A building-services company inspects under raised floors, behind plant and along service corridors. Its technicians now crawl in with a torch, or lift floor panels to see one pipe joint. The company wants a small radio-controlled tracked camera robot, with its own lights, that drives in, shows a live picture and comes back. It must cross kerbs and single steps, stay put on a ramp when the power is cut, and survive driving off a step by mistake.

The company will build the robots in its own small workshop, which prints rigid plastics and machines metal. Its printers cannot run soft filament. Boards and any work outside that trade are bought in.

The robot must work with the hand transmitters (2.4 GHz) and video screens (5.8 GHz) that the crews already carry, and charge through a USB-C plug with the body closed.

| Need | Target or limit |
|---|---|
| Volume | 40 a year |
| Cost to make | under 700 euros each |
| Stowed size, length x width x height | 260 x 280 x 100 mm |
| Mass | 2.6 kg |
| Single step climbed | 150 mm |
| Ramp, driven and held without power | 35 degrees |
| Speed on the level | 0.25 m/s |
| Ground clearance | 15 mm |
| Running time | 2 h |
| Battery, as in the company's other kit | 14.8 V nominal |
| Push on the top or the front | 100 N |
| Fall | off one 150 mm step, still drives |
| Video power allowed | 25 mW |
| Surroundings | dry; stored in a van at up to 55 °C |

---

## A 150 mm step from a 100 mm high machine

A track pulls itself over an edge that lies no higher than about its front axle. Under a 100 mm height limit that axle can stand at most 50 mm up, so something must reach higher and then fold away.

| Option | At the brief's limits | Result |
|---|---|---|
| Plain tracks | front axle 50 mm up, step 150 mm | too low |
| Fixed, raised track nose | nose axle near 150 mm, height limit 100 mm | cannot be stowed |
| Belted arms that swing about the front axle | at 50 degrees the tip axle is 45 + 146 x sin 50 = 157 mm up | chosen |

The arms are 146 mm between axles. Folded back, they end 3 mm short of the main belts' rear, so they add no length. The front wheels carry sprockets that drive the arms' belts, so these need no motor.

Each arm could have its own motor. That needs a second gearbox, pinion and clutch where the 44 x 60 mm control board lies, and the cost aim is against it. One motor turns both arms on one shaft.

## Tracks that hold on a ramp

At 2.6 kg the weight is 25.5 N. A 35 degree ramp takes 25.5 x sin 35 = 14.6 N, or 0.25 N m on each wheel at its 33.9 mm pitch radius. A spur gearmotor would roll back without power and need a brake; a worm gearmotor should hold.

I take a 12 V worm motor of 40 rpm and 0.4 N m. Two pull 2 x 0.4 / 0.0339 = 24 N. They run at 0.14 m/s, short of the 0.25 wanted. That speed needs 70 rpm, and the same power then gives 0.4 x 40/70 = 0.23 N m, too little for the ramp. A thicker gearbox does not fit: only 2.5 mm is left beside the battery's protection board. The robot is 245 mm wide and may be 280, so before release the body must grow within those 35 mm to take worm motors that turn at 70 rpm when driving on the level, keep the 0.4 N m and still hold the ramp. They add mass and current, so mass and running time have to be worked out again, and the fuse and the red button, whose 2 A rating the present peak already reaches, chosen to suit. The model still has the 245 mm wide body, the 40 rpm drive motors and the present fuse and red button.

Each driven wheel sits on a steel hub in two bearings of its own, so the gearbox carries only torque. For a fall I take 150 N on one wheel, about six times the weight. At the belt's centre it puts 150 x 22/17 = 194 N on the outer bearing, which lies inside the wheel.

## Swinging the arms, and surviving a blow

Propping the whole robot on the arm tips, with its weight about 70 mm from the pivot, takes 25.5 N x 0.07 m = 1.8 N m. A 10 rpm, 1 N m worm motor through 17 and 38 teeth gives 1 x 38/17 x 0.95 = 2.1 N m at 4.5 rpm.

A 150 N landing on one tip would put 150 x 0.146 = 22 N m into that gear train. So the gear drives the shaft through a slip clutch: two linings x 0.3 x 600 N x 11.6 mm = 4.2 N m. It slips at 29 N on a tip, and the pinion sees about 2 N m at most.

The tooth force is 1 N m / 8.5 mm = 118 N. The pinion therefore has a journal in a wall bearing instead of hanging on the motor's shaft.

The shaft is C45 steel, 8 mm at its journals. A landing on both front wheels, 150 N each, gives 150 N x 26 mm / 43 mm³ = 91 MPa at the keyway. The clutch's 4.2 N m makes it about 120 MPa; doubled for the notch, that is 240 against a yield of about 340 MPa. Hexagon ends in metal hubs set both arms alike.

The arm is 6.6 mm thick inside its edges and 11 mm at its root. With 20 N sideways on the tip, the section beyond the root pad sees 20 N x 122 mm / 244 mm³ = 10 MPa. With the whole weight at 2.6 kg, 25.5 N, it sees 13 MPa.

## Packing a body 103 mm wide inside

The drive gearboxes lie along the side walls and leave 53 mm between them. Four 18650 cells in series give 14.8 V. In a flat row they need 74 mm, so they lie two by two in a 41 mm square pack. With all three motors at rated torque the draw is about 1.15 A, and 2.8 Ah lasts 2.4 h.

The belly lies 25.4 mm below the axles. Small stops in the tub back the front cover against a push.

## Belts without soft filament

The belts are urethane rubber of 95 Shore A, pressed as closed rings. At 80 of each kind a year a two-plate compression mould suits the cost aim better than an injection tool. The cleats are hollow and cored from both ends, with 0.5 degrees of draft. Each belt is 5 mm (1%) short and is stretched on, so there is no tensioner. The arms' cleats are 1 mm lower than the main ones, so they clear the floor when folded.

## What each piece is made of

PETG is the printed plastic: PLA softens too near 55 °C.

| Pieces | Material | Process and what it asks |
|---|---|---|
| Tub, lid, cover, brackets, housings, cell frames | PETG | printed; bearing seats then sized on the mill |
| Wheels, sprockets, rollers | PETG | printed with the axis upright |
| Arms | PETG | printed outer face down, so they bend along the layers |
| Belts | urethane rubber | pressed in moulds; drafted hollows |
| Shaft | steel C45 | turned, milled |
| Gear, pinion | steel C45 | turned, hobbed; room for the hob to run out |
| Clutch hub, drive hubs, tip axles | free-cutting steel | turned; flats milled on the hubs |
| Hex hubs | aluminium 6061-T6 | hexagon bar, turned, broached |
| Pressure plate | stainless steel 304 | laser cut |
| Pack sheets, foam pad | fish paper, foam | laser cut |

Motors, bearings, cells, protection board, charger, receiver, camera and 25 mW video transmitter are bought, as are the FR4 control and lamp boards. The model has only their outlines, holes, sockets and LEDs; the other components and the tracks must be laid out before they are ordered.

## Leads

No lead leaves the body or crosses a moving joint. The motors, battery, lamps, lid, receiver and video transmitter each plug into the control board. The lid's four leads have a loop and a tie, so the lid can be laid aside. The red button cuts all three drives. Firmware still has to be written; it must stop the motors when the signal is lost.

## Order of assembly and service

1. Fit inserts, receiver, drive motors, hubs and axle housings.
2. Set the clutch on the bench, lay it in its cradle and pass the shaft through.
3. Fit the arm motor with its bracket and pinion, then board, battery and front cover.
4. Push on each main belt with its two wheels; add rollers, sprockets, arms and arm belts.
5. Plug in, hook the lid under its rear claws and drive two screws.

The control board and the battery are two screws away. A main belt is slow to change: arm, sprocket, rollers and wheels come off first.

## Against the brief

| Target | Verdict |
|---|---|
| 40 a year | to be tested: the first robot's printing has to be timed |
| Cost | not costed; parts, work and moulds must be priced against the 700 euros before release; one arm motor, printed shells and pressed belts serve it |
| Stowed size | met: 230 x 245 x 90 mm over cleats and screw heads, within 260 x 280 x 100; the wider body must stay within 280 |
| Mass | to be weighed; planned at 2.0 kg, adding up the pieces gives about 2.3, to which the faster drive motors and wider body add |
| 150 mm step | to be tested; I estimate that it balances on 163 mm at most |
| 35 degree ramp | the pull is there, 24 N against 14.6; the worms' hold and the belts' grip are to be tested |
| 0.25 m/s | missed: 0.14 m/s without load |
| Clearance | met: 19.7 mm under the belly, against 15 |
| 2 h | 2.4 h on rated currents with the present drive motors; to be worked out again for the faster ones |
| 14.8 V, USB-C, 25 mW video | met: 4 x 3.7 V = 14.8 V; the lid has a slot over the USB-C socket; the transmitter is rated 25 mW |
| Crews' transmitters and screens | the bands match; pairing, reach under a raised floor and the light of the six LEDs are to be tested, once the firmware is written |
| 100 N pushes, fall | to be tested |
| Dry, 55 °C | unsealed, so dry use only; grip of the pressed seats when hot is to be tested; that the cells allow storage at 55 °C must be checked on their data sheet |

Weak spots, of which I accept only the first two:
- Charging at 0.27 A takes over 10 h.
- The operator judges the arm angle by eye.
- A folded tip wheel clears the rear wheel by 2.6 mm, and I estimate that 13 N sideways closes that. Before release the gap must be wider or the arm stiffer.
- The arm motor's bush still takes about 60 N of tooth load, above the 40 N that such gearboxes allow on the shaft. Its wear needs a test, also with the clutch slipping, which nearly doubles that load. This stays open until the pinion gets a second bearing on its motor side, or the motor a gearbox that allows the load.

design.py (build123d, millimetres) builds the pieces and their assembly, and ends with product, the parts list, where each made piece names the folder of its shop programs. Its other words: bodies: what moves as one, the first standing still; joins: how the copies of a body hold; joints: a tree, each at 0 in the pose drawn; couples: gears, screws, belts and cables; rolls: how it runs on the floor; cables: drawn only; order: each copy with the way it comes from, and how far; show: about six seconds of the product at work; along: threaded on before the wire is fixed; yearly: how many are made in a year; spec: the ratings, loads, sizes and flows of such a product; drives: what moves each axis. Part 1 of 3:

FILE: design.py
"""A printed, radio-controlled camera robot on two tracks and two flippers, rated for steps of 150 mm.

+x is the robot's left and -y its front. Heights are given from the axles, lengths from the front axle."""
from math import acos, asin, cos, degrees, pi, radians, sin, sqrt, tan

from build123d import *

# ---------------------------------------------------------------- belts
PITCH = 13.3  # as fitted; the belts are urethane rubber of 95 Shore A, pressed in a mould since the shop prints nothing soft
BELT_GRIP = 0.8  # the belts are drawn at their free length, so far into their wheels: they are stretched on by 1%
MAIN_CLEATS, FLIPPER_CLEATS, WHEEL_TEETH, TIP_TEETH = 37, 36, 16, 12
BAND = 1.4  # thickness, about the pitch line
CLEAT_W, CLEAT_WALL = 9.2, 1.2  # the cleats are hollow
CORE_DRAFT = 0.5  # degrees, from both ends of a cleat's hollow
MAIN_CLEAT_H, FLIPPER_CLEAT_H = 12, 11  # from the pitch line
LUG_ROOT, LUG_TIP, LUG_H, LUG_BLEND = 10, 5, 6, 1.2
LUG_RAMP = 4  # the main belt's lugs slope at both ends, which centres it on its wheels
LUG_PLAY = 0.3
MAIN_X, MAIN_W = 60, 35  # inner edge and width
FLIPPER_X, FLIPPER_W = 100, 12
WHEEL_R, TIP_R = (teeth * PITCH / (2 * pi) for teeth in (WHEEL_TEETH, TIP_TEETH))  # pitch radii
WHEELBASE = (MAIN_CLEATS - WHEEL_TEETH) * PITCH / 2
FLIPPER_RUNS = FLIPPER_CLEATS * PITCH - pi * (WHEEL_R + TIP_R)
ARM_L = (FLIPPER_RUNS + sqrt(FLIPPER_RUNS**2 - 8 * (WHEEL_R - TIP_R) ** 2)) / 4
AXLE_Z = WHEEL_R - BELT_GRIP + MAIN_CLEAT_H

# ---------------------------------------------------------------- pose
ARM_ANGLE = 2.5  # folded back, above level
TOOTH_ANGLE = 360 / WHEEL_TEETH
MAIN_PHASE = 9  # from the foremost point of the right front wheel to the first cleat
FLIPPER_PHASE = TOOTH_ANGLE / 4
WHEEL_TURN = {-1: MAIN_PHASE, 1: TOOTH_ANGLE / 2 - MAIN_PHASE}  # the left belt lies end for end

# ---------------------------------------------------------------- body
BODY_X, WALL = 55, 3.5  # half width
INNER_X = BODY_X - WALL
TOP_Z, RIM_Z = 24.4, 19  # top of the lid, top of the tub
BOTTOM_Z, FLOOR = -25.4, 3
FLOOR_Z = BOTTOM_Z + FLOOR
FRONT_Y = -27.5  # the tub's front end
NOSE_R, NOSE_WALL, NOSE_FLAT_Y, NOSE_CHAMFER = 36, 3, -30.4, 1.5  # the front cover is curved about the front axle
SILL_Y = -9  # rear edge of the sill under the front cover
REAR_Y, TAIL_Y = 168, 170.5  # inside of the rear wall, and its outer edges
LID_Y0, LID_Y1, LID_SKIN = -22.5, 161, 3  # the lid's flat top
LID_LIP_X, LID_LIP_Y = 26, -29.5
CLAW_W, LID_LAP = 10, 2  # between the claws the lid laps over the rear wall
LID_SCREWS = [(-25, -14), (25, -14)]
LID_SINK, LID_RECESS_D = 1.4, 7.5
COVER_SCREWS = [(-12, -14), (12, -14)]
PLAY, PRESS, SLIP = 0.2, 0.08, 0.02  # between printed pieces; a bearing in a printed seat; a shaft in a bearing
LEAD_IN = 0.5
INSERT_D, CLOSE_M3, CLEAR_M3, SINK_M3 = 4, 3.2, 3.4, 6.72
TAPPING_PILOT = 1.7

LED_Z, LED_PITCH, LED_ROW_X, LED_END_X, LED_SPREAD = 2, 9.5, -34, -41, 7.2
LEDS = [(LED_ROW_X + k * LED_PITCH, LED_Z) for k in range(4)] + [(LED_END_X, LED_Z + k * LED_SPREAD) for k in (-1, 1)]
LED_D, LED_FLANGE, LED_LEADS = 5, 1, 2.54
CAMERA_X, CAMERA_W, CAMERA_L, CAMERA_Y = 41, 14, 8, -23.4  # a 14 mm FPV camera with M2 side screws
LENS_D, LENS_Y, LENS_RECESS_D = 10, -35, 14.5
CAMERA_CHEEK, CAMERA_BASE = 1.6, 3
CAMERA_SEAT_Z = LED_Z - CAMERA_W / 2 - CAMERA_BASE - PLAY
CAMERA_SCREWS = [(21.3, CAMERA_Y), (27.5, CAMERA_Y)]
BUTTON_AT, BUTTON_D = (35, 11), 12
USB_AT, USB_SLOT = (20.5, 47), (15, 7.5)  # room for the grip of a USB-C plug
USB_Z = TOP_Z - 1.6  # the socket's mouth
CHARGER_W, CHARGER_L, CHARGER_OFFSET = 18, 24, 1.65  # from the socket's axis to the board
CHARGER_HOLES = [(-6, 13), (6, 13)]  # across, and down from the mouth
PCB = 1.6
CARRIER_X0 = USB_AT[0] + CHARGER_OFFSET + PCB  # the block under the lid that carries the charger
CARRIER_X1 = CARRIER_X0 + 6
TIE_Y, TIE_Z0, TIE_Z1, TIE_FIN = 74, 12.4, 18, 2.4  # where the lid's leads are tied to a fin
TIE_W, TIE_T, TIE_HEAD = 2.5, 1, (3.6, 4.7, 5)
THIN, LEAD, HEAVY = 0.8, 1.2, 1.6  # leads of 30, 24 and 20 AWG

# ---------------------------------------------------------------- wheels and arms
RIM_R = 24.3  # inside of the wheels' rims
SPOKE_W, SIDE_PLAY = 9.6, 0.4
FRONT_WHEEL_X, REAR_WHEEL_X, WHEEL_END_X = 56.6, MAIN_X - SIDE_PLAY, MAIN_X + MAIN_W + SIDE_PLAY
WHEEL_HUB_R, SPIGOT_D, SPIGOT_H = 14.5, 28.2, 2
SPROCKET_FLANGE, SPROCKET_W = (x - WHEEL_END_X for x in (FLIPPER_X - SIDE_PLAY, FLIPPER_X + FLIPPER_W + SIDE_PLAY))
SPROCKET_RING_R, SPROCKET_RING, SPROCKET_DISH = 31.5, 1.4, 3  # its spokes lie lower than its rim
SPROCKET_SCREW_R, SPROCKET_SCREW_Z = 20.5, 11.4
ARM_X = 121
ARM_PLATE, ARM_R0, ARM_R1 = 3.6, 19, 14.5
ARM_HUB, ARM_BOSS_D = 6.6, 26
ARM_BACKING_INSET = 1.5  # inside its edges the plate is as thick as the hub
ARM_ROOT, ARM_ROOT_RS, ARM_ROOT_L = 11, (16, 12), 11.5  # a thicker pad in the sprocket's dish, where the arm bends most
RECESS_D, RECESS_CHAMFER, RECESS_DEPTH = 21, 2.5, 13
LEDGE_FROM, LEDGE_TO, LEDGE_H, LEDGE_T, LEDGE_FLARE = 33, 117, 15, 2.5, 15  # flare in degrees
TIP_FLANGE_R, TIP_FLANGE = 22.5, 1.6
TIP_X = FLIPPER_X - SIDE_PLAY - TIP_FLANGE
TIP_W = FLIPPER_W + 2 * (SIDE_PLAY + TIP_FLANGE)
TIP_BOSS_D = 14
ROLLER_R, ROLLER_SMALL_R, ROLLER_CONE, ROLLER_L, ROLLER_X = 14, 8.5, 15.6, 23.6, 61
ROLLER_Z = WHEEL_R - BAND / 2 - LUG_H - ROLLER_R + 0.2  # presses lightly on the lugs
ROLLER_SPREAD = 17.5
ROLLERS = [(WHEELBASE / 2 + k * ROLLER_SPREAD, ROLLER_Z) for k in (-1, 1)]  # y and z, under the top run
ROLLERS += [(WHEELBASE / 2, -ROLLER_Z)]  # backs the ground run
ROLLER_PIN_D, ROLLER_PIN_L, SHIM = 6, 20, 0.5  # shoulder screw ISO 7379, seated on a shim ring
STUB_X = ROLLER_X - SHIM

# ---------------------------------------------------------------- drives
B608, B688, B6800 = (8, 22, 7, 12.5), (8, 16, 5, 10.6), (10, 19, 5, 12.9)  # bore, outside, width, inner ring
SHOULDER_X, SEAT_LIP = BODY_X - B608[2], 1.5
SHORT_SPACER, LONG_SPACER, SPACER_D, SPACER_BORE = 2, 10, 12, 8.1
BEARING_XS = [BODY_X + SHORT_SPACER, BODY_X + SHORT_SPACER + B608[2] + LONG_SPACER]  # in the front wheels
WHEEL_SEATS = (BEARING_XS[0] + B608[2] - FRONT_WHEEL_X, BEARING_XS[1] - FRONT_WHEEL_X)  # their shoulders, from the inner face
AXLE_HEAD, AXLE_NOSE, AXLE_NOSE_D, AXLE_THREAD, AXLE_DRILL = 1.4, 2, 4.8, 10, 12  # tip axle: its screw seats on the nose
TIP_LIP, TIP_PLAY = 1.4, 0.1  # between the tip wheel's bearings, and their end play
TIP_BEARING_XS = [TIP_X + PLAY + AXLE_HEAD + k * (B688[2] + TIP_LIP) for k in (0, 1)]
TIP_SEATS = (TIP_BEARING_XS[0] + B688[2] - TIP_X, TIP_BEARING_XS[1] - TIP_X)
TIP_BOSS_H = ARM_X - TIP_BEARING_XS[1] - B688[2] - TIP_PLAY  # from the arm's outer face
AXLE_SEAT_D = B688[0] - PRESS
HEX, HEX_COLLAR, HEX_BODY, HEX_NOSE, HEX_NOSE_D, HEX_BOSS_D = 13, 2, 12, 2.4, 11, 21.5  # metal hubs in arms and rear wheels
HEX_L = HEX_COLLAR + HEX_BODY + HEX_NOSE
WASHER_D, WASHER_BORE, WASHER = 16, 4.3, 1.2  # seats on a hub's nose, and keeps the printed piece on it
ARM_HEX_X = BEARING_XS[1] + B608[2]
TANG, TANG_FIT, TANG_END = 7, 0.04, HEX_L - 1  # hexagons on the shafts; each stops short of its hub's end, so that the screw clamps
FLAT_L, FLAT_RUN_OUT_R = TANG_END - HEX_COLLAR, 3
SHAFT_D, SHAFT_END_X = 10, ARM_HEX_X + TANG_END
SHAFT_THREAD, SHAFT_DRILL = 10, 13  # depths of the M4 holes
MODULE, GEAR_TEETH, PINION_TEETH, BACKLASH, PRESSURE_ANGLE = 1, 38, 17, 0.08, 20  # on the right side
# The gear drives the shaft through a slip clutch: 2 linings x 0.3 x 600 N x 11.6 mm = 4.2 N m, set by the nut
CLUTCH_D, CLUTCH_NOSE, CLUTCH_FLANGE, GEAR_BORE, BARREL_D, BARREL_FLATS, BARREL_PITCH = 30, 2, 2.5, 16, 14, 12, 1
LINING, GEAR_W, PLATE, NUT_H, NUT_FLATS = 1, 6, 2, 3, 17
SPRING_D, SPRING_T, SPRING_FREE, SPRING_SQUEEZE = 28, 0.8, 1.8, 0.4  # disc spring DIN 2093 C 28
LINING_Z = CLUTCH_NOSE + CLUTCH_FLANGE  # from the wall's bearing inward
GEAR_Z = LINING_Z + LINING
PLATE_Z = GEAR_Z + GEAR_W + LINING
NUT_Z = PLATE_Z + PLATE + SPRING_FREE - SPRING_SQUEEZE
CLUTCH_L, FLATS_Z, BARREL_THREAD_Z = 19.5, PLATE_Z - LINING / 2, PLATE_Z + PLATE
KEY_W, KEY_L, KEY_DEPTH, KEY_HUB_DEPTH = 2, 16, 1.2, 1  # DIN 6885 A
KEY_X, KEY_SLOT = CLUTCH_L / 2 - SHOULDER_X, KEY_W - 0.02  # the slot is P9
PINION_X, PINION_HUB_D, PINION_HUB_L, PINION_W, PINION_BORE_L = 30, 14, 6, 8, 10.8
PINION_Y, PINION_L = MODULE * (GEAR_TEETH + PINION_TEETH) / 2, BODY_X - PINION_X
GEAR_D, PINION_D = (MODULE * (teeth + 2) for teeth in (GEAR_TEETH, PINION_TEETH))
SET_SCREW_L = 4
PILOT_SEAT, PILOT_RELIEF_D, PILOT_RELIEF = 2, 16.5, 0.3  # the drive hub's inner bearing stands half in the wall, and centres the housing
HUB_D, HUB_X, HUB_L, HUB_BORE_L, HUB_SET_Z = 13, BODY_X - PILOT_SEAT, 14, 13.3, 9.5  # on the drive motor's shaft
DRIVE_BEARING_X = 70  # its outer bearing lies inside the rear wheel: the gearbox carries nothing but torque
WHEEL_HEX_X = DRIVE_BEARING_X + B688[2]
HOUSING_D, HOUSING_L, HOUSING_FLANGE = 32, 22, 2
HOUSING_MOUTH = 1  # a chamfer that clears the corners of the turning hex hub
HOUSING_SEATS = (B6800[2] - PILOT_SEAT + PLAY, WHEEL_HEX_X - BODY_X)  # their depths
MOTOR_L, MOTOR_W, MOTOR_H, MOTOR_END = 46, 32, 25, 14.5  # worm gearbox 46 x 32
CAN_D, CAN_L, TAG_L, TAG_Y = 24.4, 31, 8, 8
CAN_END = MOTOR_L - MOTOR_END + CAN_L  # from the output shaft
MOTOR_SHAFT_D, MOTOR_OUT, MOTOR_FLAT, MOTOR_FLAT_L, MOTOR_BUSH_D = 6, 14, 2.5, 11, 10
MOTOR_HOLES, BUSH_HOLE = [(x, y) for x in (-25, 8) for y in (-9, 9)], MOTOR_BUSH_D + 0.05
FLIPPER_MOTOR_X = 26  # its mounting face, on the right side
BRACKET_YS, BELL_YS, BRACKET_Z, BELL_BORE = (12, 60), (23.5, 45.5), 17.5, PINION_D + 1  # the motor bracket's plate, and its bell round the pinion
BRACKET_SCREWS = [(8, z) for z in (-13.5, 13.5)]  # from the pinion's axis

# ---------------------------------------------------------------- electrics
CELL_D, CELL_L, CELL_CAP, CELL_PITCH = 18.4, 65, 1.2, 20  # 18650
FRAME_W, FRAME_R, FRAME_LIP, FRAME_DEPTH, STRIP_W, STRIP_T = 41, 2, 1.2, 8, 8, 0.2
END_SHEET, SLEEVE, SLEEVE_GRIP, POLE_RING = 0.5, 0.15, 0.02, (17.5, 9, 0.3)  # the pack's insulation
PACK_END = FRAME_LIP + END_SHEET
PACK_Y1 = REAR_Y - PLAY - PACK_END
PACK_Y0, PACK_Z = PACK_Y1 - CELL_L, FLOOR_Z + SLEEVE + FRAME_W / 2
PACK_Y = (PACK_Y0 + PACK_Y1) / 2
CELL_X, TAP_X, LEAD_HOLE = CELL_PITCH / 2, -7, 2.2
PACK_LEADS = [(CELL_X, CELL_X), (CELL_X, -CELL_X), (TAP_X, 0)]  # where they pass the front sheet
PAD_L, PAD_W, PAD_R, PAD_T = 40, 16, 3, 4
BMS_L, BMS_W, BMS_T = 62, 20, 3.4
BOARD_W, BOARD_L, BOARD_R, BOARD_AT, BOARD_Z = 44, 60, 2, (23.5, 38), -18
BOARD_HOLES = [(x, y) for x in (-18, 18) for y in (-26, 26)]
XH2, XH3, XH4 = (2, 2.5, 7.4, 5.75, 7, 1), (3, 2.5, 9.9, 5.75, 7, 0.95), (4, 2.5, 12.4, 5.75, 7, 0.95)  # JST: poles, pitch, length, width, height, drill
VH2 = (2, 3.96, 9.8, 9.7, 9.7, 1.7)
PLUG_PROUD = 2.8
SOCKETS = {  # on the control board
    "flipper motor": (XH2, -9.5, 25.5), "right motor": (XH2, 0, 25.5), "left motor": (XH2, 9.5, 25.5),
    "lights": (XH2, -9.5, -25), "video": (XH2, 0, -25),
    "receiver": (XH3, -15.5, -16), "battery": (VH2, 15.5, 3.5), "lid": (XH4, 14.5, -12)}
LAMP_W, LAMP_H, LAMP_X, LAMP_SOCKET = 49, 22, -24, (14, 6.8)  # lamp board
LAMP_Y = NOSE_FLAT_Y + LED_FLANGE
LAMP_HOLES = [(-19, 0), (21.4, 5.5)]
RECEIVER_SIZE, RECEIVER_AT = (30, 18, 7), (61, 0)  # y and z on the right wall
VTX_SIZE, VTX_AT = (15, 20, 4), (MOTOR_H / 2 - FLIPPER_MOTOR_X, 26, MOTOR_W / 2)  # on the flipper gearbox, which takes its heat

MIN = (Align.CENTER, Align.CENTER, Align.MIN)
MAX = (Align.CENTER, Align.CENTER, Align.MAX)


# ================================================================ sketches and features
def outline(points, plane=Plane.XY):
    with BuildSketch(plane) as sketch:
        with BuildLine():
            Polyline(*points, close=True)
        make_face()
    return sketch.sketch


def spin(points, mode=Mode.ADD):
    """Revolves an outline of (radius, z) about Z."""
    revolve(outline(points, Plane.XZ), Axis.Z, mode=mode)


def across(points, x0, x1, mode=Mode.ADD):
    """Extrudes an outline of (y, z) from x0 to x1."""
    extrude(outline(points, Plane.YZ.offset(x0)), x1 - x0, dir=(1, 0, 0), mode=mode)


def block(xs, ys, zs, mode=Mode.ADD):
    with Locations([tuple(sum(span) / 2 for span in (xs, ys, zs))]):
        Box(*(abs(b - a) for a, b in (xs, ys, zs)), mode=mode)


def bore(d, depth, mouth=LEAD_IN):
    """A hole that goes down from each active location, with a chamfer or countersink at its mouth."""
    Cylinder(d / 2, depth, align=MAX, mode=Mode.SUBTRACT)
    Cone(d / 2, d / 2 + mouth, mouth, align=MAX, mode=Mode.SUBTRACT)


def sunk_m3(depth):
    """Clearance hole and seat for an ISO 10642 M3 screw."""
    bore(CLEAR_M3, depth, (SINK_M3 - CLEAR_M3) / 2)


def hex_seat(depth, room):
    """The socket for a hex hub, which goes down from each active location; under it a floor for the hub's nose, and room for the washer."""
    with BuildPart() as seat:
        with BuildSketch():
            RegularPolygon((HEX + PLAY) / 2, 6, major_radius=False)
        extrude(amount=-depth - PLAY / 2)
        extrude(seat.faces().sort_by(Axis.Z)[-1].offset(-LEAD_IN), LEAD_IN, dir=(0, 0, 1), taper=-45)
        nose, washer, floor = (HEX_NOSE_D + PLAY) / 2, WASHER_D / 2 + PLAY, -depth - HEX_NOSE
        spin([(0, -depth), (nose, -depth), (nose, floor), (washer, floor), (washer, floor - room), (0, floor - room)])
    return seat.part


def sideways(side, x, y=0, z=0, turn=0):
    """A place whose z points out of one side (-1 right, 1 left) and whose x points to the rear, then turned about +x."""
    return Pos(side * x, y, z) * Rot(turn, 0, 0) * Location(Plane((0, 0, 0), x_dir=(0, 1, 0), z_dir=(side, 0, 0)))


def forward(x, y, z):
    """A place whose z points to the front and whose y points up."""
    return Pos(x, y, z) * Rot(90, 0, 0)


def downward(x, y, z):
    return Pos(x, y, z) * Rot(180, 0, 0)


def polar(radius, angle):
    return radius * cos(radians(angle)), radius * sin(radians(angle))


def loop(r0, r1, span):
    """The outline round two circles, the second at x = span."""
    lean = degrees(acos((r0 - r1) / span))
    with BuildSketch() as sketch:
        with BuildLine():
            large = CenterArc((0, 0), r0, lean, 360 - 2 * lean)
            small = CenterArc((span, 0), r1, -lean, 2 * lean)
            Line(large @ 1, small @ 0)
            Line(small @ 1, large @ 0)
        make_face()
    return sketch.sketch


# ================================================================ belts
def belt_stations(tip_r, span, phase):
    """Each cleat's place on the free belt's pitch line and the way it points: ((x, y), degrees)."""
    r0, r1 = WHEEL_R - BELT_GRIP, tip_r - BELT_GRIP
    lean = acos((r0 - r1) / span)
    run, large, small = span * sin(lean), r0 * (2 * pi - 2 * lean), r1 * 2 * lean
    length, stations = large + small + 2 * run, []
    cleats = round((length + 2 * pi * BELT_GRIP) / PITCH)
    for k in range(cleats):
        s = (large / 2 + (phase / TOOTH_ANGLE + k) * length / cleats) % length
        if s < large + run:
            centre, radius, angle, beyond = 0, r0, lean + min(s, large) / r0, max(s - large, 0)
        else:
            s -= large + run
            centre, radius, angle, beyond = span, r1, min(s, small) / r1 - lean, max(s - small, 0)
        point = (centre + radius * cos(angle) - beyond * sin(angle), radius * sin(angle) + beyond * cos(angle))
        stations.append((point, degrees(angle)))
    return stations


def cleat_hollow(width, cleat_h):
    start, end = BAND / 2 + 0.2, cleat_h - CLEAT_WALL
    with BuildPart() as hollow:
        with BuildSketch():
            with Locations(((start + end) / 2, 0)):
                Rectangle(end - start, CLEAT_W - 2 * CLEAT_WALL)
        extrude(amount=width / 2, taper=CORE_DRAFT)
        mirror(about=Plane.XY.offset(width / 2))
    return hollow.part


def belt(tip_r, span, phase, width, cleat_h, ramp):
    places = [Location(point, angle) for point, angle in belt_stations(tip_r, span, phase)]
    root, tip, hollow = -BAND / 2, -BAND / 2 - LUG_H, cleat_hollow(width, cleat_h)
    lug = outline([(0, -LUG_ROOT / 2), (0, LUG_ROOT / 2), (root, LUG_ROOT / 2), (tip, LUG_TIP / 2), (tip, -LUG_TIP / 2), (root, -LUG_ROOT / 2)])
    outer, inner, mouth = (loop(WHEEL_R - BELT_GRIP + h, tip_r - BELT_GRIP + h, span) for h in (-root, root, tip + ramp))
    with BuildPart() as part:
        with BuildSketch() as section:
            add(outer)
            add(inner, mode=Mode.SUBTRACT)
            with Locations(*places):
                Rectangle(cleat_h, CLEAT_W, align=(Align.MIN, Align.CENTER))
                add(lug)
            roots = [(place * Pos(root, way * LUG_ROOT / 2)).position for place in places for way in (-1, 1)]
            corners = section.face().inner_wires()[0].vertices()
            fillet([min(corners, key=lambda corner: (Vector(corner) - at).length) for at in roots], LUG_BLEND)
        extrude(amount=width)
        with Locations(*places):
            add(hollow, mode=Mode.SUBTRACT)
        if ramp:
            extrude(mouth, ramp + 1, taper=45, mode=Mode.SUBTRACT)
            extrude(Pos(0, 0, width) * mouth, -ramp - 1, taper=45, mode=Mode.SUBTRACT)
    return part.part


def make_main_belt():
    return belt(WHEEL_R, WHEELBASE, MAIN_PHASE, MAIN_W, MAIN_CLEAT_H, LUG_RAMP)


def make_flipper_belt():
    return belt(TIP_R, ARM_L, FLIPPER_PHASE - ARM_ANGLE, FLIPPER_W, FLIPPER_CLEAT_H, 0)


# ================================================================ wheels
def toothed_disc(pitch_r, teeth, turn=0):
    """A wheel's section: the band lies on it, and the lugs drop into its pockets."""
    seat, root, tip = pitch_r - BAND / 2, LUG_ROOT / 2 + LUG_PLAY, LUG_TIP / 2 + LUG_PLAY
    floor = seat - LUG_H - LUG_PLAY
    pocket = outline([(pitch_r, -root), (pitch_r, root), (seat, root), (floor, tip), (floor, -tip), (seat, -root)])
    with BuildSketch() as disc:
        Circle(seat)
        with PolarLocations(0, teeth, turn):
            add(pocket, mode=Mode.SUBTRACT)
    return disc.sketch


def main_rim(inner_x):
    """The rim of a main wheel whose inner face lies at inner_x. Cones close the pockets at both ends."""
    seat, width = WHEEL_R - BAND / 2, WHEEL_END_X - inner_x
    floor, slope, land = seat - LUG_H - LUG_PLAY, LUG_RAMP - 0.1, 1
    inner_run, outer_run = MAIN_X - inner_x + slope, SIDE_PLAY + slope  # from each face to where the pockets are full depth
    inner_r, outer_r = (min(floor + run - land, seat) for run in (inner_run, outer_run))
    bore_r = inner_r - 4
    with BuildPart() as rim:
        extrude(toothed_disc(WHEEL_R, WHEEL_TEETH), width)
        spin([(0, 0), (inner_r, 0), (inner_r, floor + inner_run - inner_r), (floor - 1, inner_run + 1), (0, inner_run + 1)])
        spin([(0, width), (outer_r, width), (outer_r, width - land), (floor - 1, width - outer_run - 1), (0, width - outer_run - 1)])
        spin([(0, 0), (bore_r, 0), (RIM_R, bore_r - RIM_R), (RIM_R, width), (0, width)], Mode.SUBTRACT)
    return rim.part


def spokes(points, width, count=4):
    """Spokes with the side outline (radius, z), the first at 45 degrees."""
    for k in range(count):
        extrude(outline(points, Plane.XZ.rotated((0, 0, 45 + k * 360 / count))), width / 2, both=True)


def make_front_wheel():
    width, rim = WHEEL_END_X - FRONT_WHEEL_X, main_rim(FRONT_WHEEL_X)
    seat, lip = (B608[1] - PRESS) / 2, B608[1] / 2 - 1.2
    first, second = WHEEL_SEATS
    mouth, top = second + B608[2], width + SPIGOT_H
    with BuildPart() as wheel:
        add(rim)
        spin([(seat + LEAD_IN, 0), (WHEEL_HUB_R, 0), (WHEEL_HUB_R, width), (SPIGOT_D / 2, width), (SPIGOT_D / 2, top - LEAD_IN),
              (SPIGOT_D / 2 - LEAD_IN, top), (seat + LEAD_IN, top), (seat + LEAD_IN, mouth + LEAD_IN), (seat, mouth), (seat, second),
              (lip, second), (lip, first + 1.2), (lip + 1, first), (seat, first), (seat, LEAD_IN)])  # hub with two 608 seats
        spokes([(WHEEL_HUB_R - 1.5, 0), (RIM_R + 6, 0), (RIM_R + 1, 5), (RIM_R + 1, width), (WHEEL_HUB_R - 1.5, width)], SPOKE_W)
        with PolarLocations(SPROCKET_SCREW_R, 4, 45), Locations((0, 0, width)):
            bore(INSERT_D, 7, 0.3)
    return wheel.part


def make_rear_wheel():
    width, rim = WHEEL_END_X - REAR_WHEEL_X, main_rim(REAR_WHEEL_X)
    boss, clear = BODY_X + HOUSING_L + 2.4 - REAR_WHEEL_X, HOUSING_D / 2 + 1.5  # it reaches over the axle housing
    seat = hex_seat(WHEEL_HEX_X + HEX_COLLAR + HEX_BODY - REAR_WHEEL_X - boss, WHEEL_END_X - WHEEL_HEX_X - HEX_L)
    with BuildPart() as wheel:
        add(rim)
        with Locations((0, 0, boss)):
            Cylinder(HEX_BOSS_D / 2, width - boss, align=MIN)
        spokes([(clear, 0), (RIM_R + 4, 0), (RIM_R + 1, 3), (RIM_R + 1, width), (HEX_BOSS_D / 2 - 1, width), (HEX_BOSS_D / 2 - 1, boss), (clear, boss)], 3, 8)
        with Locations(downward(0, 0, boss)):
            add(seat, mode=Mode.SUBTRACT)
    return wheel.part


def make_axle_housing():
    # sits on the drive hub's inner bearing and carries its outer one; the drive motor's four screws clamp it
    pilot, room, seat, lip = B6800[1] / 2, B688[1] / 2 + PLAY, (B688[1] - PRESS) / 2, B688[1] / 2 - 1
    (pilot_end, shoulder), (far_x, far_y) = HOUSING_SEATS, MOTOR_HOLES[1]
    with BuildPart() as housing:
        with BuildSketch():
            with Locations((far_x / 2, 0)):
                RectangleRounded(9 - far_x, 9 + 2 * far_y, 4.5)
        extrude(amount=HOUSING_FLANGE)
        Cylinder(HOUSING_D / 2, HOUSING_L, align=MIN)
        spin([(0, 0), (pilot + 0.3, 0), (pilot, 0.3), (pilot, pilot_end), (room, pilot_end + 1.5), (room, shoulder - B688[2] - LEAD_IN), (seat, shoulder - B688[2]),
              (seat, shoulder), (seat - 0.3, shoulder), (lip, shoulder + 0.8), (lip, HOUSING_L - HOUSING_MOUTH), (lip + HOUSING_MOUTH, HOUSING_L),
              (0, HOUSING_L)], Mode.SUBTRACT)
        with Locations(*MOTOR_HOLES):
            Cylinder(CLOSE_M3 / 2, HOUSING_L, align=MIN, mode=Mode.SUBTRACT)
    return housing.part


def make_flipper_sprocket():
    with BuildPart() as sprocket:
        extrude(toothed_disc(WHEEL_R, WHEEL_TEETH, MAIN_PHASE - FLIPPER_PHASE), SPROCKET_W)
        Cylinder(WHEEL_R - BAND / 2, SPROCKET_FLANGE, align=MIN)  # keeps the two belts apart
        with Locations((0, 0, SPROCKET_W)):  # ring that keeps the belt on
            Cylinder(SPROCKET_RING_R, SPROCKET_RING, align=MIN)
            Cylinder(RIM_R + 0.7, SPROCKET_RING, align=MIN, mode=Mode.SUBTRACT)
            Cylinder(RIM_R, SPROCKET_DISH, align=MAX, mode=Mode.SUBTRACT)
        with BuildSketch():
            Circle(RIM_R)
            Circle(SPIGOT_D / 2 + 2.5, mode=Mode.SUBTRACT)
            with PolarLocations(SPROCKET_SCREW_R, 4, 45):
                Rectangle(12, SPOKE_W, mode=Mode.SUBTRACT)
        extrude(amount=SPROCKET_W, mode=Mode.SUBTRACT)  # windows
        with Locations(downward(0, 0, 0)):
            bore(SPIGOT_D + PLAY, SPROCKET_W)
        with PolarLocations(SPROCKET_SCREW_R, 4, 45), Locations((0, 0, SPROCKET_SCREW_Z)):
            sunk_m3(SPROCKET_SCREW_Z)
            Cylinder(SINK_M3 / 2, SPROCKET_W, align=MIN, mode=Mode.SUBTRACT)
    return sprocket.part


def make_tip_wheel():
    seat, lip = (B688[1] - PRESS) / 2, B688[1] / 2 - 1
    inner, first, second, outer = (z - TIP_FLANGE for z in (0, *TIP_SEATS, TIP_W))
    with BuildPart() as wheel:
        extrude(toothed_disc(TIP_R, TIP_TEETH), outer - TIP_FLANGE)
        with Locations((0, 0, inner), (0, 0, outer - TIP_FLANGE)):
            Cylinder(TIP_FLANGE_R, TIP_FLANGE, align=MIN)
        chamfer([wheel.faces().sort_by(Axis.Z)[k].edge() for k in (0, -1)], LEAD_IN)
        spin([(0, inner), (seat + LEAD_IN, inner), (seat, inner + LEAD_IN), (seat, first), (lip, first), (lip, second - 1), (lip + 0.8, second),
              (seat, second), (seat, outer - LEAD_IN), (seat + LEAD_IN, outer), (0, outer)], Mode.SUBTRACT)  # two 688 seats with a lip between
    return wheel.part


def make_roller():
    hole, seat = ROLLER_PIN_D / 2 + PLAY, ROLLER_PIN_L - 2 * PLAY
    with BuildPart() as roller:
        spin([(hole + LEAD_IN, 0), (ROLLER_SMALL_R, 0), (ROLLER_R, ROLLER_CONE), (ROLLER_R, ROLLER_L - 1), (ROLLER_R - 1, ROLLER_L),
              (7, ROLLER_L), (7, seat), (hole, seat), (hole, LEAD_IN)])
    return roller.part


def make_arm():
    """The outer face lies on z = 0, the tip at +x."""
    nose, recess, washer = ARM_HEX_X + HEX_COLLAR - ARM_X, RECESS_D / 2, WASHER_D / 2 + PLAY
    lean, seat = degrees(asin((ARM_R0 - ARM_R1) / ARM_L)), hex_seat(HEX_BODY, ARM_X - ARM_HEX_X - HEX_L)
    with BuildPart() as arm:
        extrude(loop(ARM_R0, ARM_R1, ARM_L), -ARM_PLATE)
        chamfer(arm.faces().sort_by(Axis.Z)[-1].edges(), 0.8)
        extrude(loop(ARM_R0 - ARM_BACKING_INSET, ARM_R1 - ARM_BACKING_INSET, ARM_L), -ARM_HUB)
        extrude(loop(*ARM_ROOT_RS, ARM_ROOT_L), -ARM_ROOT)
        spin([(0, -ARM_PLATE), (ARM_R0, -ARM_PLATE), (ARM_R0, -ARM_HUB), (ARM_BOSS_D / 2, -ARM_HUB), (ARM_BOSS_D / 2, -RECESS_DEPTH - 5.5),
              (HEX_BOSS_D / 2, -RECESS_DEPTH - 9.5), (HEX_BOSS_D / 2, nose + 1), (HEX_BOSS_D / 2 - 1, nose), (0, nose)])
        spin([(0, 0), (recess + RECESS_CHAMFER, 0), (recess, -RECESS_CHAMFER), (recess, -RECESS_DEPTH), (washer, -RECESS_DEPTH - 3), (0, -RECESS_DEPTH - 3)], Mode.SUBTRACT)
        with Locations(downward(0, 0, nose)):
            add(seat, mode=Mode.SUBTRACT)
        for edge in (-1, 1):  # ledges that back the belt
            flank = Location((*polar(ARM_R0, edge * (90 - lean)), -ARM_PLATE), (0, 0, -edge * lean)) * Rot(edge * LEDGE_FLARE - 90, 0, 0)
            ledge = [(LEDGE_FROM, -1), (LEDGE_TO, -1), (LEDGE_TO - 4, LEDGE_H), (LEDGE_FROM + 6, LEDGE_H)]
            extrude(outline(ledge, Plane(flank)), LEDGE_T, dir=Plane(flank).z_dir * -edge)
        with Locations((ARM_L, 0, 0)):
            Cylinder(TIP_BOSS_D / 2, TIP_BOSS_H - 0.6, align=MAX)
            Cylinder(B688[3] / 2, TIP_BOSS_H, align=MAX)  # faces the inner ring only
        with Locations(downward(ARM_L, 0, -TIP_BOSS_H)):
            bore(AXLE_SEAT_D, TIP_BOSS_H - AXLE_NOSE, 0.3)  # the axle is pressed in to its floor
            bore(AXLE_NOSE_D + 0.1, TIP_BOSS_H)
    return arm.part


# ================================================================ body
def make_tub():
    chin = FRONT_Y - RIM_Z - BOTTOM_Z
    with BuildSketch(Plane.YZ.offset(GEAR_Z - SHOULDER_X)) as cradle:  # holds the gear until its shaft is in
        with Locations((0, FLOOR_Z)):
            Rectangle(22, 6, align=(Align.CENTER, Align.MIN))
        Circle(GEAR_D / 2 + LEAD_IN, mode=Mode.SUBTRACT)
    with BuildPart() as tub:
        with BuildSketch(Plane.YZ):
            with BuildLine():
                Polyline((TAIL_Y, RIM_Z), (FRONT_Y, RIM_Z), (FRONT_Y, -RIM_Z), (chin, BOTTOM_Z), (TAIL_Y, BOTTOM_Z))
                ThreePointArc((TAIL_Y, BOTTOM_Z), (WHEELBASE + NOSE_R, (RIM_Z + BOTTOM_Z) / 2), (TAIL_Y, RIM_Z))
            make_face()
        extrude(amount=BODY_X, both=True)
        across([(FRONT_Y, RIM_Z), (FRONT_Y, -RIM_Z), (SILL_Y, -RIM_Z), (SILL_Y, FLOOR_Z), (REAR_Y, FLOOR_Z), (REAR_Y, RIM_Z)], -INNER_X, INNER_X, Mode.SUBTRACT)
        for side in (-1, 1):
            across([(LID_Y1 + PLAY, TOP_Z), (LID_Y1 + 4, TOP_Z), (TAIL_Y, RIM_Z), (REAR_Y, RIM_Z)], side * (BODY_X - CLAW_W), side * BODY_X)  # claw over the lid
            with Locations(sideways(side, INNER_X)):  # boss of the shaft's bearing
                Cylinder(B608[1] / 2 + 3, INNER_X - SHOULDER_X + SEAT_LIP, align=MAX)
            block((side * (SHOULDER_X - SEAT_LIP), side * INNER_X), (-10, 10), (FLOOR_Z, 0))
            with Locations(sideways(side, BODY_X)):
                bore(B608[1] - PRESS, B608[2])
                bore(B608[1] - 3, 10)
            for y, z in ROLLERS:  # stubs of the rollers
                with Locations(sideways(side, BODY_X, y, z)):
                    Cone(7 + STUB_X - BODY_X, 7, STUB_X - BODY_X, align=MIN)
                with Locations(sideways(side, STUB_X, y, z)):
                    bore(6, STUB_X - INNER_X, 0.3)
            for zs in ((RIM_Z, RIM_Z + 10), (BOTTOM_Z - 10, BOTTOM_Z)):  # flush with rim and belly
                block((side * BODY_X, side * ROLLER_X), (0, WHEELBASE), zs, Mode.SUBTRACT)
            with Locations(sideways(side, BODY_X, WHEELBASE)):  # drive hub's inner bearing, in line with the gearbox's bush
                bore(B6800[1] - PRESS, PILOT_SEAT, 0.3)
                Cylinder(PILOT_RELIEF_D / 2, PILOT_SEAT + PILOT_RELIEF, align=MAX, mode=Mode.SUBTRACT)
                with Locations(*MOTOR_HOLES):
                    Cylinder(CLOSE_M3 / 2, WALL, align=MAX, mode=Mode.SUBTRACT)
            with Locations(sideways(-side, -INNER_X, WHEELBASE)):
                bore(BUSH_HOLE, WALL, 0.2)
            for y, _ in MOTOR_HOLES[::2]:  # ribs that back the gearbox in a fall
                block((side * (INNER_X - MOTOR_H), side * INNER_X), (WHEELBASE + y - 1.2, WHEELBASE + y + 1.2), (FLOOR_Z, -MOTOR_W / 2 - PLAY))
            stop = [(side * INNER_X, RIM_Z), (side * (INNER_X - 2.6), RIM_Z), (side * (INNER_X - 2.6), 11), (side * INNER_X, 8)]
            extrude(outline(stop, Plane.XZ.offset(-FRONT_Y - PLAY)), 5, dir=(0, 1, 0))  # backs the front cover in a knock
        with Locations(sideways(-1, BODY_X, PINION_Y)):  # the pinion's bearing, which also centres the motor bracket
            bore(B608[1] - PRESS, WALL)
            with Locations(*BRACKET_SCREWS):
                bore(CLEAR_M3, WALL, 0.3)
        for y, _ in MOTOR_HOLES[::2]:  # ribs under the flipper gearbox
            block((9 - FLIPPER_MOTOR_X, MOTOR_H - FLIPPER_MOTOR_X), (PINION_Y - y - 1.2, PINION_Y - y + 1.2), (FLOOR_Z, -MOTOR_W / 2 - PLAY))
        extrude(cradle.sketch, GEAR_W + 2, dir=(1, 0, 0))
        well_x, well_y = FRAME_W / 2 + SLEEVE + PLAY, PACK_Y0 - PACK_END - PLAY  # well of the battery
        block((-well_x - 2, well_x + 2), (well_y - 2, REAR_Y), (FLOOR_Z, FLOOR_Z + 6))
        block((-well_x, well_x), (well_y, REAR_Y), (FLOOR_Z, FLOOR_Z + 6), Mode.SUBTRACT)
        for x, y in LID_SCREWS:  # pillars under the lid
            with Locations((x, y, -RIM_Z)):
                Cylinder(4.5, 2 * RIM_Z, align=MIN)
            across([(y, FLOOR_Z), (y + 14, FLOOR_Z), (y + 4, RIM_Z - 6), (y, RIM_Z - 6)], x - 1.2, x + 1.2)
            with Locations((x, y, RIM_Z)):
                bore(INSERT_D, 7.5, 0.3)
        with Locations((*BOARD_AT, BOARD_Z)), Locations(*BOARD_HOLES):  # bosses of the control board
            Cylinder(4, BOARD_Z - FLOOR_Z, align=MAX)
            bore(INSERT_D, 6, 0.3)
        with Locations(*[downward(x, y, BOTTOM_Z) for x, y in COVER_SCREWS]):
            sunk_m3(-RIM_Z - BOTTOM_Z)
    return tub.part


def make_lid():
    ceiling, rim_x, lap_x = TOP_Z - LID_SKIN, INNER_X - PLAY, BODY_X - CLAW_W - PLAY
    with BuildPart() as lid:
        across([(LID_LIP_Y, RIM_Z), (LID_LIP_Y, RIM_Z + 0.6), (LID_Y0, TOP_Z), (LID_Y1, TOP_Z), (REAR_Y - 1, RIM_Z + 0.6), (REAR_Y - 1, RIM_Z)], -BODY_X, BODY_X)
        across([(LID_Y1, RIM_Z), (LID_Y1, TOP_Z), (LID_Y1 + LID_LAP, TOP_Z), (REAR_Y + LID_LAP, RIM_Z + 0.6), (REAR_Y + LID_LAP, RIM_Z)], -lap_x, lap_x)
        for side in (-1, 1):
            block((side * LID_LIP_X, side * BODY_X), (LID_LIP_Y, FRONT_Y), (RIM_Z, TOP_Z), Mode.SUBTRACT)
            block((side * rim_x, side * (rim_x - 2.4)), (BELL_YS[1] + 3, WHEELBASE), (RIM_Z - 2.4, RIM_Z))  # locates it in the tub
        with BuildSketch(Plane.XY.offset(RIM_Z)):  # hollow underside
            with Locations((0, (LID_Y0 + LID_Y1) / 2)):
                RectangleRounded(2 * rim_x - 4.8, LID_Y1 - LID_Y0 - 4, 4)
            with Locations(*LID_SCREWS):
                Circle(7, mode=Mode.SUBTRACT)
        extrude(amount=ceiling - RIM_Z, mode=Mode.SUBTRACT)
        block((CARRIER_X0, CARRIER_X1), (USB_AT[1] - CHARGER_W / 2, USB_AT[1] + CHARGER_W / 2), (USB_Z - 17, ceiling))
        with Locations(*[sideways(-1, -CARRIER_X0, USB_AT[1] + y, USB_Z - z) for y, z in CHARGER_HOLES]):
            bore(TAPPING_PILOT, CARRIER_X1 - CARRIER_X0, 0.3)
        fin = (CARRIER_X1 - TIE_FIN, CARRIER_X1)
        block(fin, (TIE_Y - 6, TIE_Y + 6), (TIE_Z0, ceiling))
        block(fin, (TIE_Y - TIE_W / 2 - 0.5, TIE_Y + TIE_W / 2 + 0.5), (TIE_Z1, TIE_Z1 + TIE_T + 1), Mode.SUBTRACT)
        with Locations(*[(x, y, TOP_Z - LID_SINK) for x, y in LID_SCREWS]):
            bore(CLEAR_M3, TOP_Z - RIM_Z, (LID_RECESS_D - CLEAR_M3) / 2)
            Cylinder(LID_RECESS_D / 2, LID_SINK, align=MIN, mode=Mode.SUBTRACT)
        with BuildSketch(Plane.XY.offset(TOP_Z)):
            with Locations(BUTTON_AT):
                Circle(BUTTON_D / 2 + 0.1)
            with Locations(USB_AT):
                SlotOverall(*USB_SLOT, rotation=90)
        extrude(amount=-LID_SKIN, mode=Mode.SUBTRACT)
    return lid.part


def make_front_cover():
    half, flange_y, flange_z = INNER_X - PLAY, CAMERA_Y + CAMERA_L / 2, NOSE_WALL - RIM_Z
    with BuildPart() as cover:
        with BuildSketch(Plane.YZ):
            Circle(NOSE_R)
            with Locations((FRONT_Y, 0)):
                Rectangle(NOSE_R, 2 * RIM_Z, align=(Align.MAX, Align.CENTER), mode=Mode.INTERSECT)
        extrude(amount=half, both=True)
        chamfer(cover.edges().filter_by(GeomType.CIRCLE), NOSE_CHAMFER)
        with BuildSketch(Plane.YZ):  # hollow back
            Circle(NOSE_R - NOSE_WALL)
            with Locations((NOSE_FLAT_Y, flange_z)):
                Rectangle(NOSE_R, 2 * NOSE_R, align=Align.MIN, mode=Mode.INTERSECT)
        extrude(amount=half - 2.4, both=True, mode=Mode.SUBTRACT)
        block((-half, half), (FRONT_Y, flange_y), (-RIM_Z, flange_z))  # flange on the tub's sill
        block((-17, 17), (flange_y - 2, SILL_Y), (-RIM_Z, 6 - RIM_Z))
        block((CAMERA_SCREWS[0][0] - 4, half), (NOSE_FLAT_Y, flange_y), (-RIM_Z, CAMERA_SEAT_Z))  # seat of the camera bracket
        with Locations(*[downward(x, y, -RIM_Z) for x, y in COVER_SCREWS], *[Pos(x, y, CAMERA_SEAT_Z) for x, y in CAMERA_SCREWS]):
            bore(INSERT_D, 6, 0.3)
        with Locations(*[forward(x, -NOSE_R, z) for x, z in LEDS]):
            bore(LED_D + PLAY, NOSE_R + NOSE_FLAT_Y, 0.4)
        with Locations(*[forward(x, -sqrt(NOSE_R**2 - z**2) - 1, z) for x, z in LEDS[4:]]):
            bore(LED_D + PLAY, 3, 2.4)  # the two outer lamps lie in countersinks
        with Locations(forward(CAMERA_X, -NOSE_R, LED_Z)):
            bore(LENS_D + 2 * PLAY, NOSE_R + NOSE_FLAT_Y, (LENS_RECESS_D - LENS_D) / 2 - PLAY)
        with Locations(forward(LAMP_X + LAMP_SOCKET[0], NOSE_FLAT_Y, LED_Z - LAMP_SOCKET[1])):
            Box(7, 3, 1.2, align=MIN, mode=Mode.SUBTRACT)  # clears the socket's solder joints
        with Locations(*[Pos(LAMP_X + x, LAMP_Y, LED_Z - y) * Rot(-90, 0, 0) for x, y in LAMP_HOLES]):  # bosses of the lamp board
            Cone(2.2 + LED_FLANGE, 2.2, LED_FLANGE, align=MAX)
            bore(TAPPING_PILOT, 5.4, 0.3)
    return cover.part


def make_camera_bracket():
    # a fork for the camera's side screws, with a foot toward the middle
    ys, inside = (CAMERA_Y - CAMERA_L / 2, CAMERA_Y + CAMERA_L / 2), CAMERA_W / 2
    with BuildPart() as bracket:
        block((CAMERA_SCREWS[0][0] - 3.5, CAMERA_X + inside + CAMERA_CHEEK), ys, (CAMERA_SEAT_Z, CAMERA_SEAT_Z + CAMERA_BASE))
        for side in (-1, 1):
            block((CAMERA_X + side * inside, CAMERA_X + side * (inside + CAMERA_CHEEK)), ys, (CAMERA_SEAT_Z, LED_Z + 4))
        chamfer(bracket.faces().group_by(Axis.Z)[-1].edges(), LEAD_IN)
        with Locations(sideways(1, CAMERA_X, CAMERA_Y, LED_Z)):
            Cylinder(1.2, 2 * (inside + CAMERA_CHEEK), mode=Mode.SUBTRACT)
        with Locations(*[(x, y, CAMERA_SEAT_Z) for x, y in CAMERA_SCREWS]):
            Cylinder(CLEAR_M3 / 2, CAMERA_BASE, align=MIN, mode=Mode.SUBTRACT)
    return bracket.part


def make_motor_bracket():
    # a bell, open toward the gear, that holds the flipper gearbox's bush in line with the pinion's bearing
    face = -FLIPPER_MOTOR_X - WALL
    with BuildPart() as bracket:
        block((face, -FLIPPER_MOTOR_X), BRACKET_YS, (-BRACKET_Z, BRACKET_Z))
        fillet(bracket.edges().filter_by(Axis.X), 4)
        block((-INNER_X, face), BELL_YS, (-BRACKET_Z, BRACKET_Z))
        with Locations(sideways(-1, INNER_X, PINION_Y)):
            bore(B608[1], B608[2] - WALL)
            bore(BELL_BORE, INNER_X + face)
            with Locations(*BRACKET_SCREWS):
                bore(INSERT_D, 7, 0.3)
        with Locations(sideways(1, -FLIPPER_MOTOR_X, PINION_Y, 0, 180)):
            bore(BUSH_HOLE, WALL, 0.2)
            with Locations(*MOTOR_HOLES):
                bore(CLEAR_M3, WALL, 0.3)
    return bracket.part


def make_cell_frame():
    # takes the ends of four cells, with a web between each two; the nickel strips lie in its two grooves
    with BuildPart() as frame:
        with BuildSketch(Plane.XY.offset(-FRAME_LIP)):
            RectangleRounded(FRAME_W, FRAME_W, FRAME_R)
        extrude(amount=FRAME_LIP + FRAME_DEPTH)
        with Locations((0, 0, FRAME_DEPTH)), GridLocations(CELL_PITCH, CELL_PITCH, 2, 2):
            bore(CELL_D + 2 * PLAY, FRAME_DEPTH, 0.3)
        with GridLocations(0, CELL_PITCH, 1, 2):
            Box(FRAME_W, STRIP_W + 1, FRAME_LIP, align=MAX, mode=Mode.SUBTRACT)
    return frame.part


def end_sheet(holes):
    # fish paper over the nickel strips
    with BuildPart() as sheet:
        with BuildSketch():
            RectangleRounded(FRAME_W, FRAME_W, FRAME_R)
            for hole in holes:
                with Locations(hole):
                    Circle(LEAD_HOLE / 2, mode=Mode.SUBTRACT)
        extrude(amount=END_SHEET)
    return sheet.part


def make_front_sheet():
    return end_sheet(PACK_LEADS)


def make_rear_sheet():
    return end_sheet([])


def make_foam_pad():
    # under the lid, squeezed by a third on the pack's front frame: it keeps the battery in its well
    with BuildPart() as pad:
        with BuildSketch():
            RectangleRounded(PAD_L, PAD_W, PAD_R)
        extrude(amount=PAD_T)
    return pad.part


# ================================================================ turned pieces
def drilled(d, depth):
    """A blind hole that goes down from each active location and ends in the drill's point."""
    Cylinder(d / 2, depth, align=MAX, mode=Mode.SUBTRACT)
    with Locations((0, 0, -depth)):
        Cone(0, d / 2, d / 2 / tan(radians(59)), align=MAX, mode=Mode.SUBTRACT)


def stepped(steps, start=0, ease=0.3):
    """The outline (radius, z) of a round piece of (diameter, length) steps, with its outer corners chamfered."""
    points, z, radii = [(0, start)], start, [0, *(d / 2 for d, _ in steps), 0]
    for before, r, after, (_, length) in zip(radii, radii[1:], radii[2:], steps):
        points += [(r - ease, z), (r, z + ease)] if before < r else [(r, z)]
        z += length
        points += [(r, z - ease), (r - ease, z)] if after < r else [(r, z)]
    return points + [(0, z)]


JOURNAL_D = B608[0] - SLIP

SHAFT_OUTLINE = stepped([(JOURNAL_D, SHAFT_END_X - SHOULDER_X + CLUTCH_L), (SHAFT_D, 2 * SHOULDER_X - CLUTCH_L), (JOURNAL_D, SHAFT_END_X - SHOULDER_X)], -SHAFT_END_X)
CLUTCH_OUTLINE = stepped([(SPACER_D, CLUTCH_NOSE), (CLUTCH_D, CLUTCH_FLANGE), (GEAR_BORE - 2 * SLIP, FLATS_Z - LINING_Z), (BARREL_D, CLUTCH_L - FLATS_Z)])
GEAR_OUTLINE = stepped([(GEAR_D, GEAR_W)])
PINION_OUTLINE = stepped([(PINION_HUB_D, PINION_HUB_L), (PINION_D, PINION_W), (JOURNAL_D, PINION_L - PINION_HUB_L - PINION_W)])
HUB_OUTLINE = stepped([(B6800[0] - SLIP, B6800[2]), (HUB_D, HUB_L - B6800[2]), (B688[3], DRIVE_BEARING_X - HUB_X - HUB_L), (JOURNAL_D, B688[2] + TANG_END)])
HUB_END = HUB_OUTLINE[-1][1]
HEX_OUTLINE = stepped([(SPACER_D, HEX_COLLAR), (HEX + 2.1, HEX_BODY), (HEX_NOSE_D, HEX_NOSE)])
AXLE_OUTLINE = stepped([(B688[3], AXLE_HEAD), (JOURNAL_D, ARM_X - TIP_BEARING_XS[0] - AXLE_NOSE), (AXLE_NOSE_D, AXLE_NOSE)], -AXLE_HEAD)
AXLE_L = AXLE_OUTLINE[-1][1]


def hexagon_end(run_out):
    """The hexagon and the M4 hole of a shaft that ends at each active location. Flats that are milled from the side run out in the cutter's radius."""
    with PolarLocations((TANG - TANG_FIT) / 2 + FLAT_RUN_OUT_R, 6, 30):
        Box(2 * FLAT_RUN_OUT_R, SHAFT_D, FLAT_L, align=MAX, mode=Mode.SUBTRACT)
        if run_out:
            with Locations(forward(0, 0, -FLAT_L)):
                Cylinder(FLAT_RUN_OUT_R, SHAFT_D, mode=Mode.SUBTRACT)
    drilled(3.3, SHAFT_DRILL)
    bore(4, SHAFT_THREAD, 0.2)


def make_flipper_shaft():
    with BuildPart() as shaft:
        spin(SHAFT_OUTLINE)
        with Locations(Pos(0, 0, SHAFT_END_X), downward(0, 0, -SHAFT_END_X)):
            hexagon_end(run_out=True)
        with BuildSketch(Plane.YZ.offset(B608[0] / 2 - KEY_DEPTH)):
            with Locations((0, KEY_X)):
                SlotOverall(KEY_L, KEY_SLOT, rotation=90)
        extrude(amount=KEY_W, mode=Mode.SUBTRACT)
    return shaft.part


def make_clutch_hub():
    # keyed to the shaft, and clamped between its shoulder and the wall's bearing; the flats turn the pressure plate
    with BuildPart() as hub:
        spin(CLUTCH_OUTLINE)
        with Locations(Pos(0, 0, CLUTCH_L), downward(0, 0, 0)):
            bore(B608[0], CLUTCH_L, 0.3)
        block((0, B608[0] / 2 + KEY_HUB_DEPTH), (-KEY_W / 2, KEY_W / 2), (0, CLUTCH_L), Mode.SUBTRACT)
        for side in (-1, 1):
            block((-BARREL_D / 2, BARREL_D / 2), (side * BARREL_FLATS / 2, side * BARREL_D), (FLATS_Z, CLUTCH_L), Mode.SUBTRACT)
    return hub.part


def make_pressure_plate():
    with BuildSketch() as hole:
        Circle(BARREL_D / 2 + PLAY)
        Rectangle(CLUTCH_D, BARREL_FLATS + PLAY, mode=Mode.INTERSECT)
    with BuildPart() as plate:
        with BuildSketch():
            Circle(CLUTCH_D / 2)
            add(hole.sketch, mode=Mode.SUBTRACT)
        extrude(amount=PLATE)
    return plate.part


def involute_disc(teeth):
    """A spur gear's section, with a tooth on +x."""
    pitch_r = MODULE * teeth / 2
    base, root, tip = pitch_r * cos(radians(PRESSURE_ANGLE)), pitch_r - 1.25 * MODULE, pitch_r + MODULE

    def half_angle(radius):
        rolled = [tan(a) - a for a in (radians(PRESSURE_ANGLE), acos(min(base / radius, 1)))]
        return degrees((pi * MODULE / 2 - BACKLASH) / (2 * pitch_r) + rolled[0] - rolled[1])

    radii = (root, pitch_r - 0.1 * MODULE, tip)
    with BuildSketch() as disc:
        with BuildLine():
            for k in range(teeth):
                middle, following = k * 360 / teeth, (k + 1) * 360 / teeth
                rising, falling = ([polar(r, middle + way * half_angle(r)) for r in radii] for way in (-1, 1))
                ThreePointArc(*rising)
                ThreePointArc(rising[-1], polar(tip, middle), falling[-1])
                ThreePointArc(*falling)
                Line(falling[0], polar(root, following - half_angle(root)))
        make_face()
    return disc.sketch


def make_gear():
    with BuildPart() as gear:
        spin(GEAR_OUTLINE)
        extrude(involute_disc(GEAR_TEETH), GEAR_W, mode=Mode.INTERSECT)
        with Locations(Pos(0, 0, GEAR_W), downward(0, 0, 0)):
            bore(GEAR_BORE, GEAR_W, 0.3)
    return gear.part


def make_pinion():
    with BuildPart() as pinion:
        spin(PINION_OUTLINE)
        extrude(involute_disc(PINION_TEETH), PINION_L, mode=Mode.INTERSECT)
        with Locations(downward(0, 0, 0)):
            drilled(MOTOR_SHAFT_D, PINION_BORE_L)
            bore(MOTOR_SHAFT_D, 1, 0.3)
        with Locations(sideways(1, 0, 0, PINION_HUB_L / 2)):
            Cylinder(2, PINION_HUB_D, align=MIN, mode=Mode.SUBTRACT)  # M4 set screw, on the shaft's flat
    return pinion.part


def make_drive_hub():
    with BuildPart() as hub:
        spin(HUB_OUTLINE)
        with Locations(downward(0, 0, 0)):
            drilled(MOTOR_SHAFT_D, HUB_BORE_L)
            bore(MOTOR_SHAFT_D, 1, 0.3)
        with Locations((0, 0, HUB_END)):
            hexagon_end(run_out=False)
        with Locations(sideways(1, 0, 0, HUB_SET_Z)):
            Cylinder(2, HUB_D, align=MIN, mode=Mode.SUBTRACT)  # M4 set screw, on the shaft's flat
    return hub.part


def make_hex_hub():
    # spreads the shaft's torque over the plastic, and passes the screw's clamp to the bearing's inner ring; both hexagons lie alike, so it fits any way round
    with BuildPart() as hub:
        spin(HEX_OUTLINE)
        with BuildSketch():
            RegularPolygon(HEX / 2, 6, major_radius=False)
            RegularPolygon(TANG / 2, 6, major_radius=False, mode=Mode.SUBTRACT)
        extrude(amount=HEX_L, mode=Mode.INTERSECT)
        with Locations(downward(0, 0, 0)):
            drilled(SPACER_BORE, HEX_COLLAR)
            bore(SPACER_BORE, 1, 0.3)
    return hub.part


def make_tip_axle():
    with BuildPart() as axle:
        spin(AXLE_OUTLINE)
        with Locations((0, 0, AXLE_L)):
            drilled(2.5, AXLE_DRILL)
            bore(3, AXLE_THREAD, 0.1)  # M3
    return axle.part


# ================================================================ circuit boards
def pin_places(kind, x=0, y=0):
    poles, pitch = kind[:2]
    return [(x + (k - (poles - 1) / 2) * pitch, y) for k in range(poles)]


def make_control_board():
    with BuildPart() as board:
        with BuildSketch():
            RectangleRounded(BOARD_W, BOARD_L, BOARD_R)
            with Locations(*BOARD_HOLES):
                Circle(1.6, mode=Mode.SUBTRACT)
            for kind, x, y in SOCKETS.values():
                with Locations(*pin_places(kind, x, y)):
                    Circle(kind[5] / 2, mode=Mode.SUBTRACT)
        extrude(amount=PCB)
    return board.part


LAMP_LEDS = [(x - LAMP_X, LED_Z - z) for x, z in LEDS]  # on the lamp board, whose top faces the rear


def make_lamp_board():
    with BuildPart() as board:
        with BuildSketch():
            RectangleRounded(LAMP_W, LAMP_H, BOARD_R)
            with Locations(*LAMP_LEDS), GridLocations(LED_LEADS, 0, 2, 1):
                Circle(0.45, mode=Mode.SUBTRACT)
            with Locations(*pin_places(XH2, *LAMP_SOCKET)):
                Circle(XH2[5] / 2, mode=Mode.SUBTRACT)
            with Locations(*LAMP_HOLES):
                Circle(1.35, mode=Mode.SUBTRACT)
        extrude(amount=PCB)
    return board.part


# ================================================================ bought parts
def hex_socket(across_flats, top, depth):
    with BuildSketch(Plane.XY.offset(top)) as socket:
        RegularPolygon(across_flats / 2, 6, major_radius=False)
    extrude(socket.sketch, -depth, mode=Mode.SUBTRACT)


def shank(d, length):
    return [(0, -length), (0.39 * d, -length), (d / 2, 0.11 * d - length)]


def countersunk_screw(d, length):
    with BuildPart() as screw:
        spin(shank(d, length) + [(d / 2, -0.62 * d), (1.12 * d, 0), (0, 0)])
        hex_socket(2, 0, 0.44 * d)
    return screw.part


def round_head_screw(d, length, head_d, head_h, key):
    with BuildPart() as screw:
        spin(shank(d, length) + [(d / 2, 0), (head_d / 2, 0), (head_d / 2, head_h), (0, head_h)])
        fillet(screw.faces().sort_by(Axis.Z)[-1].edges(), min(0.8 * head_h, head_d / 4))
        hex_socket(key, head_h, 0.65 * head_h)
    return screw.part


def flanged_screw(length):
    """ISO 7380-2 M3."""
    screw = round_head_screw(3, length, 5.2, 1.65, 2)
    with BuildPart() as part:
        add(screw)
        Cylinder(6.9 / 2, 0.55, align=MIN)
    return part.part


def make_set_screw():
    with BuildPart() as screw:
        spin(shank(4, SET_SCREW_L) + [(2, 0), (0, 0)])
        hex_socket(2, 0, 1.95)
    return screw.part


def make_shoulder_screw():
    r, top = ROLLER_PIN_D / 2, ROLLER_PIN_L + 4.5
    with BuildPart() as screw:
        spin(shank(5, 9.5) + [(2.5, -2.4), (1.93, -2.4), (1.93, 0), (r, 0), (r, ROLLER_PIN_L), (5, ROLLER_PIN_L), (5, top - 0.4), (4.6, top), (0, top)])
        hex_socket(3, top, 2.4)
    return screw.part


def insert(d, length):
    with BuildPart() as bush:
        Cylinder(d / 2 + 0.5, length, align=MAX)
        Cylinder(d / 2, length, align=MAX, mode=Mode.SUBTRACT)
    return bush.part


def inner_ring(size):
    inside, _, width, outside = size
    return ring(outside, inside, width)


def outer_ring(size):
    _, outside, width, inner = size
    r, seal = outside / 2, outside / 2 - (outside - size[0]) / 8
    with BuildPart() as part:
        spin([(inner / 2 + 0.05, 0.3), (seal, 0.3), (seal, 0), (r, 0), (r, width), (seal, width), (seal, width - 0.3), (inner / 2 + 0.05, width - 0.3)])
    return part.part
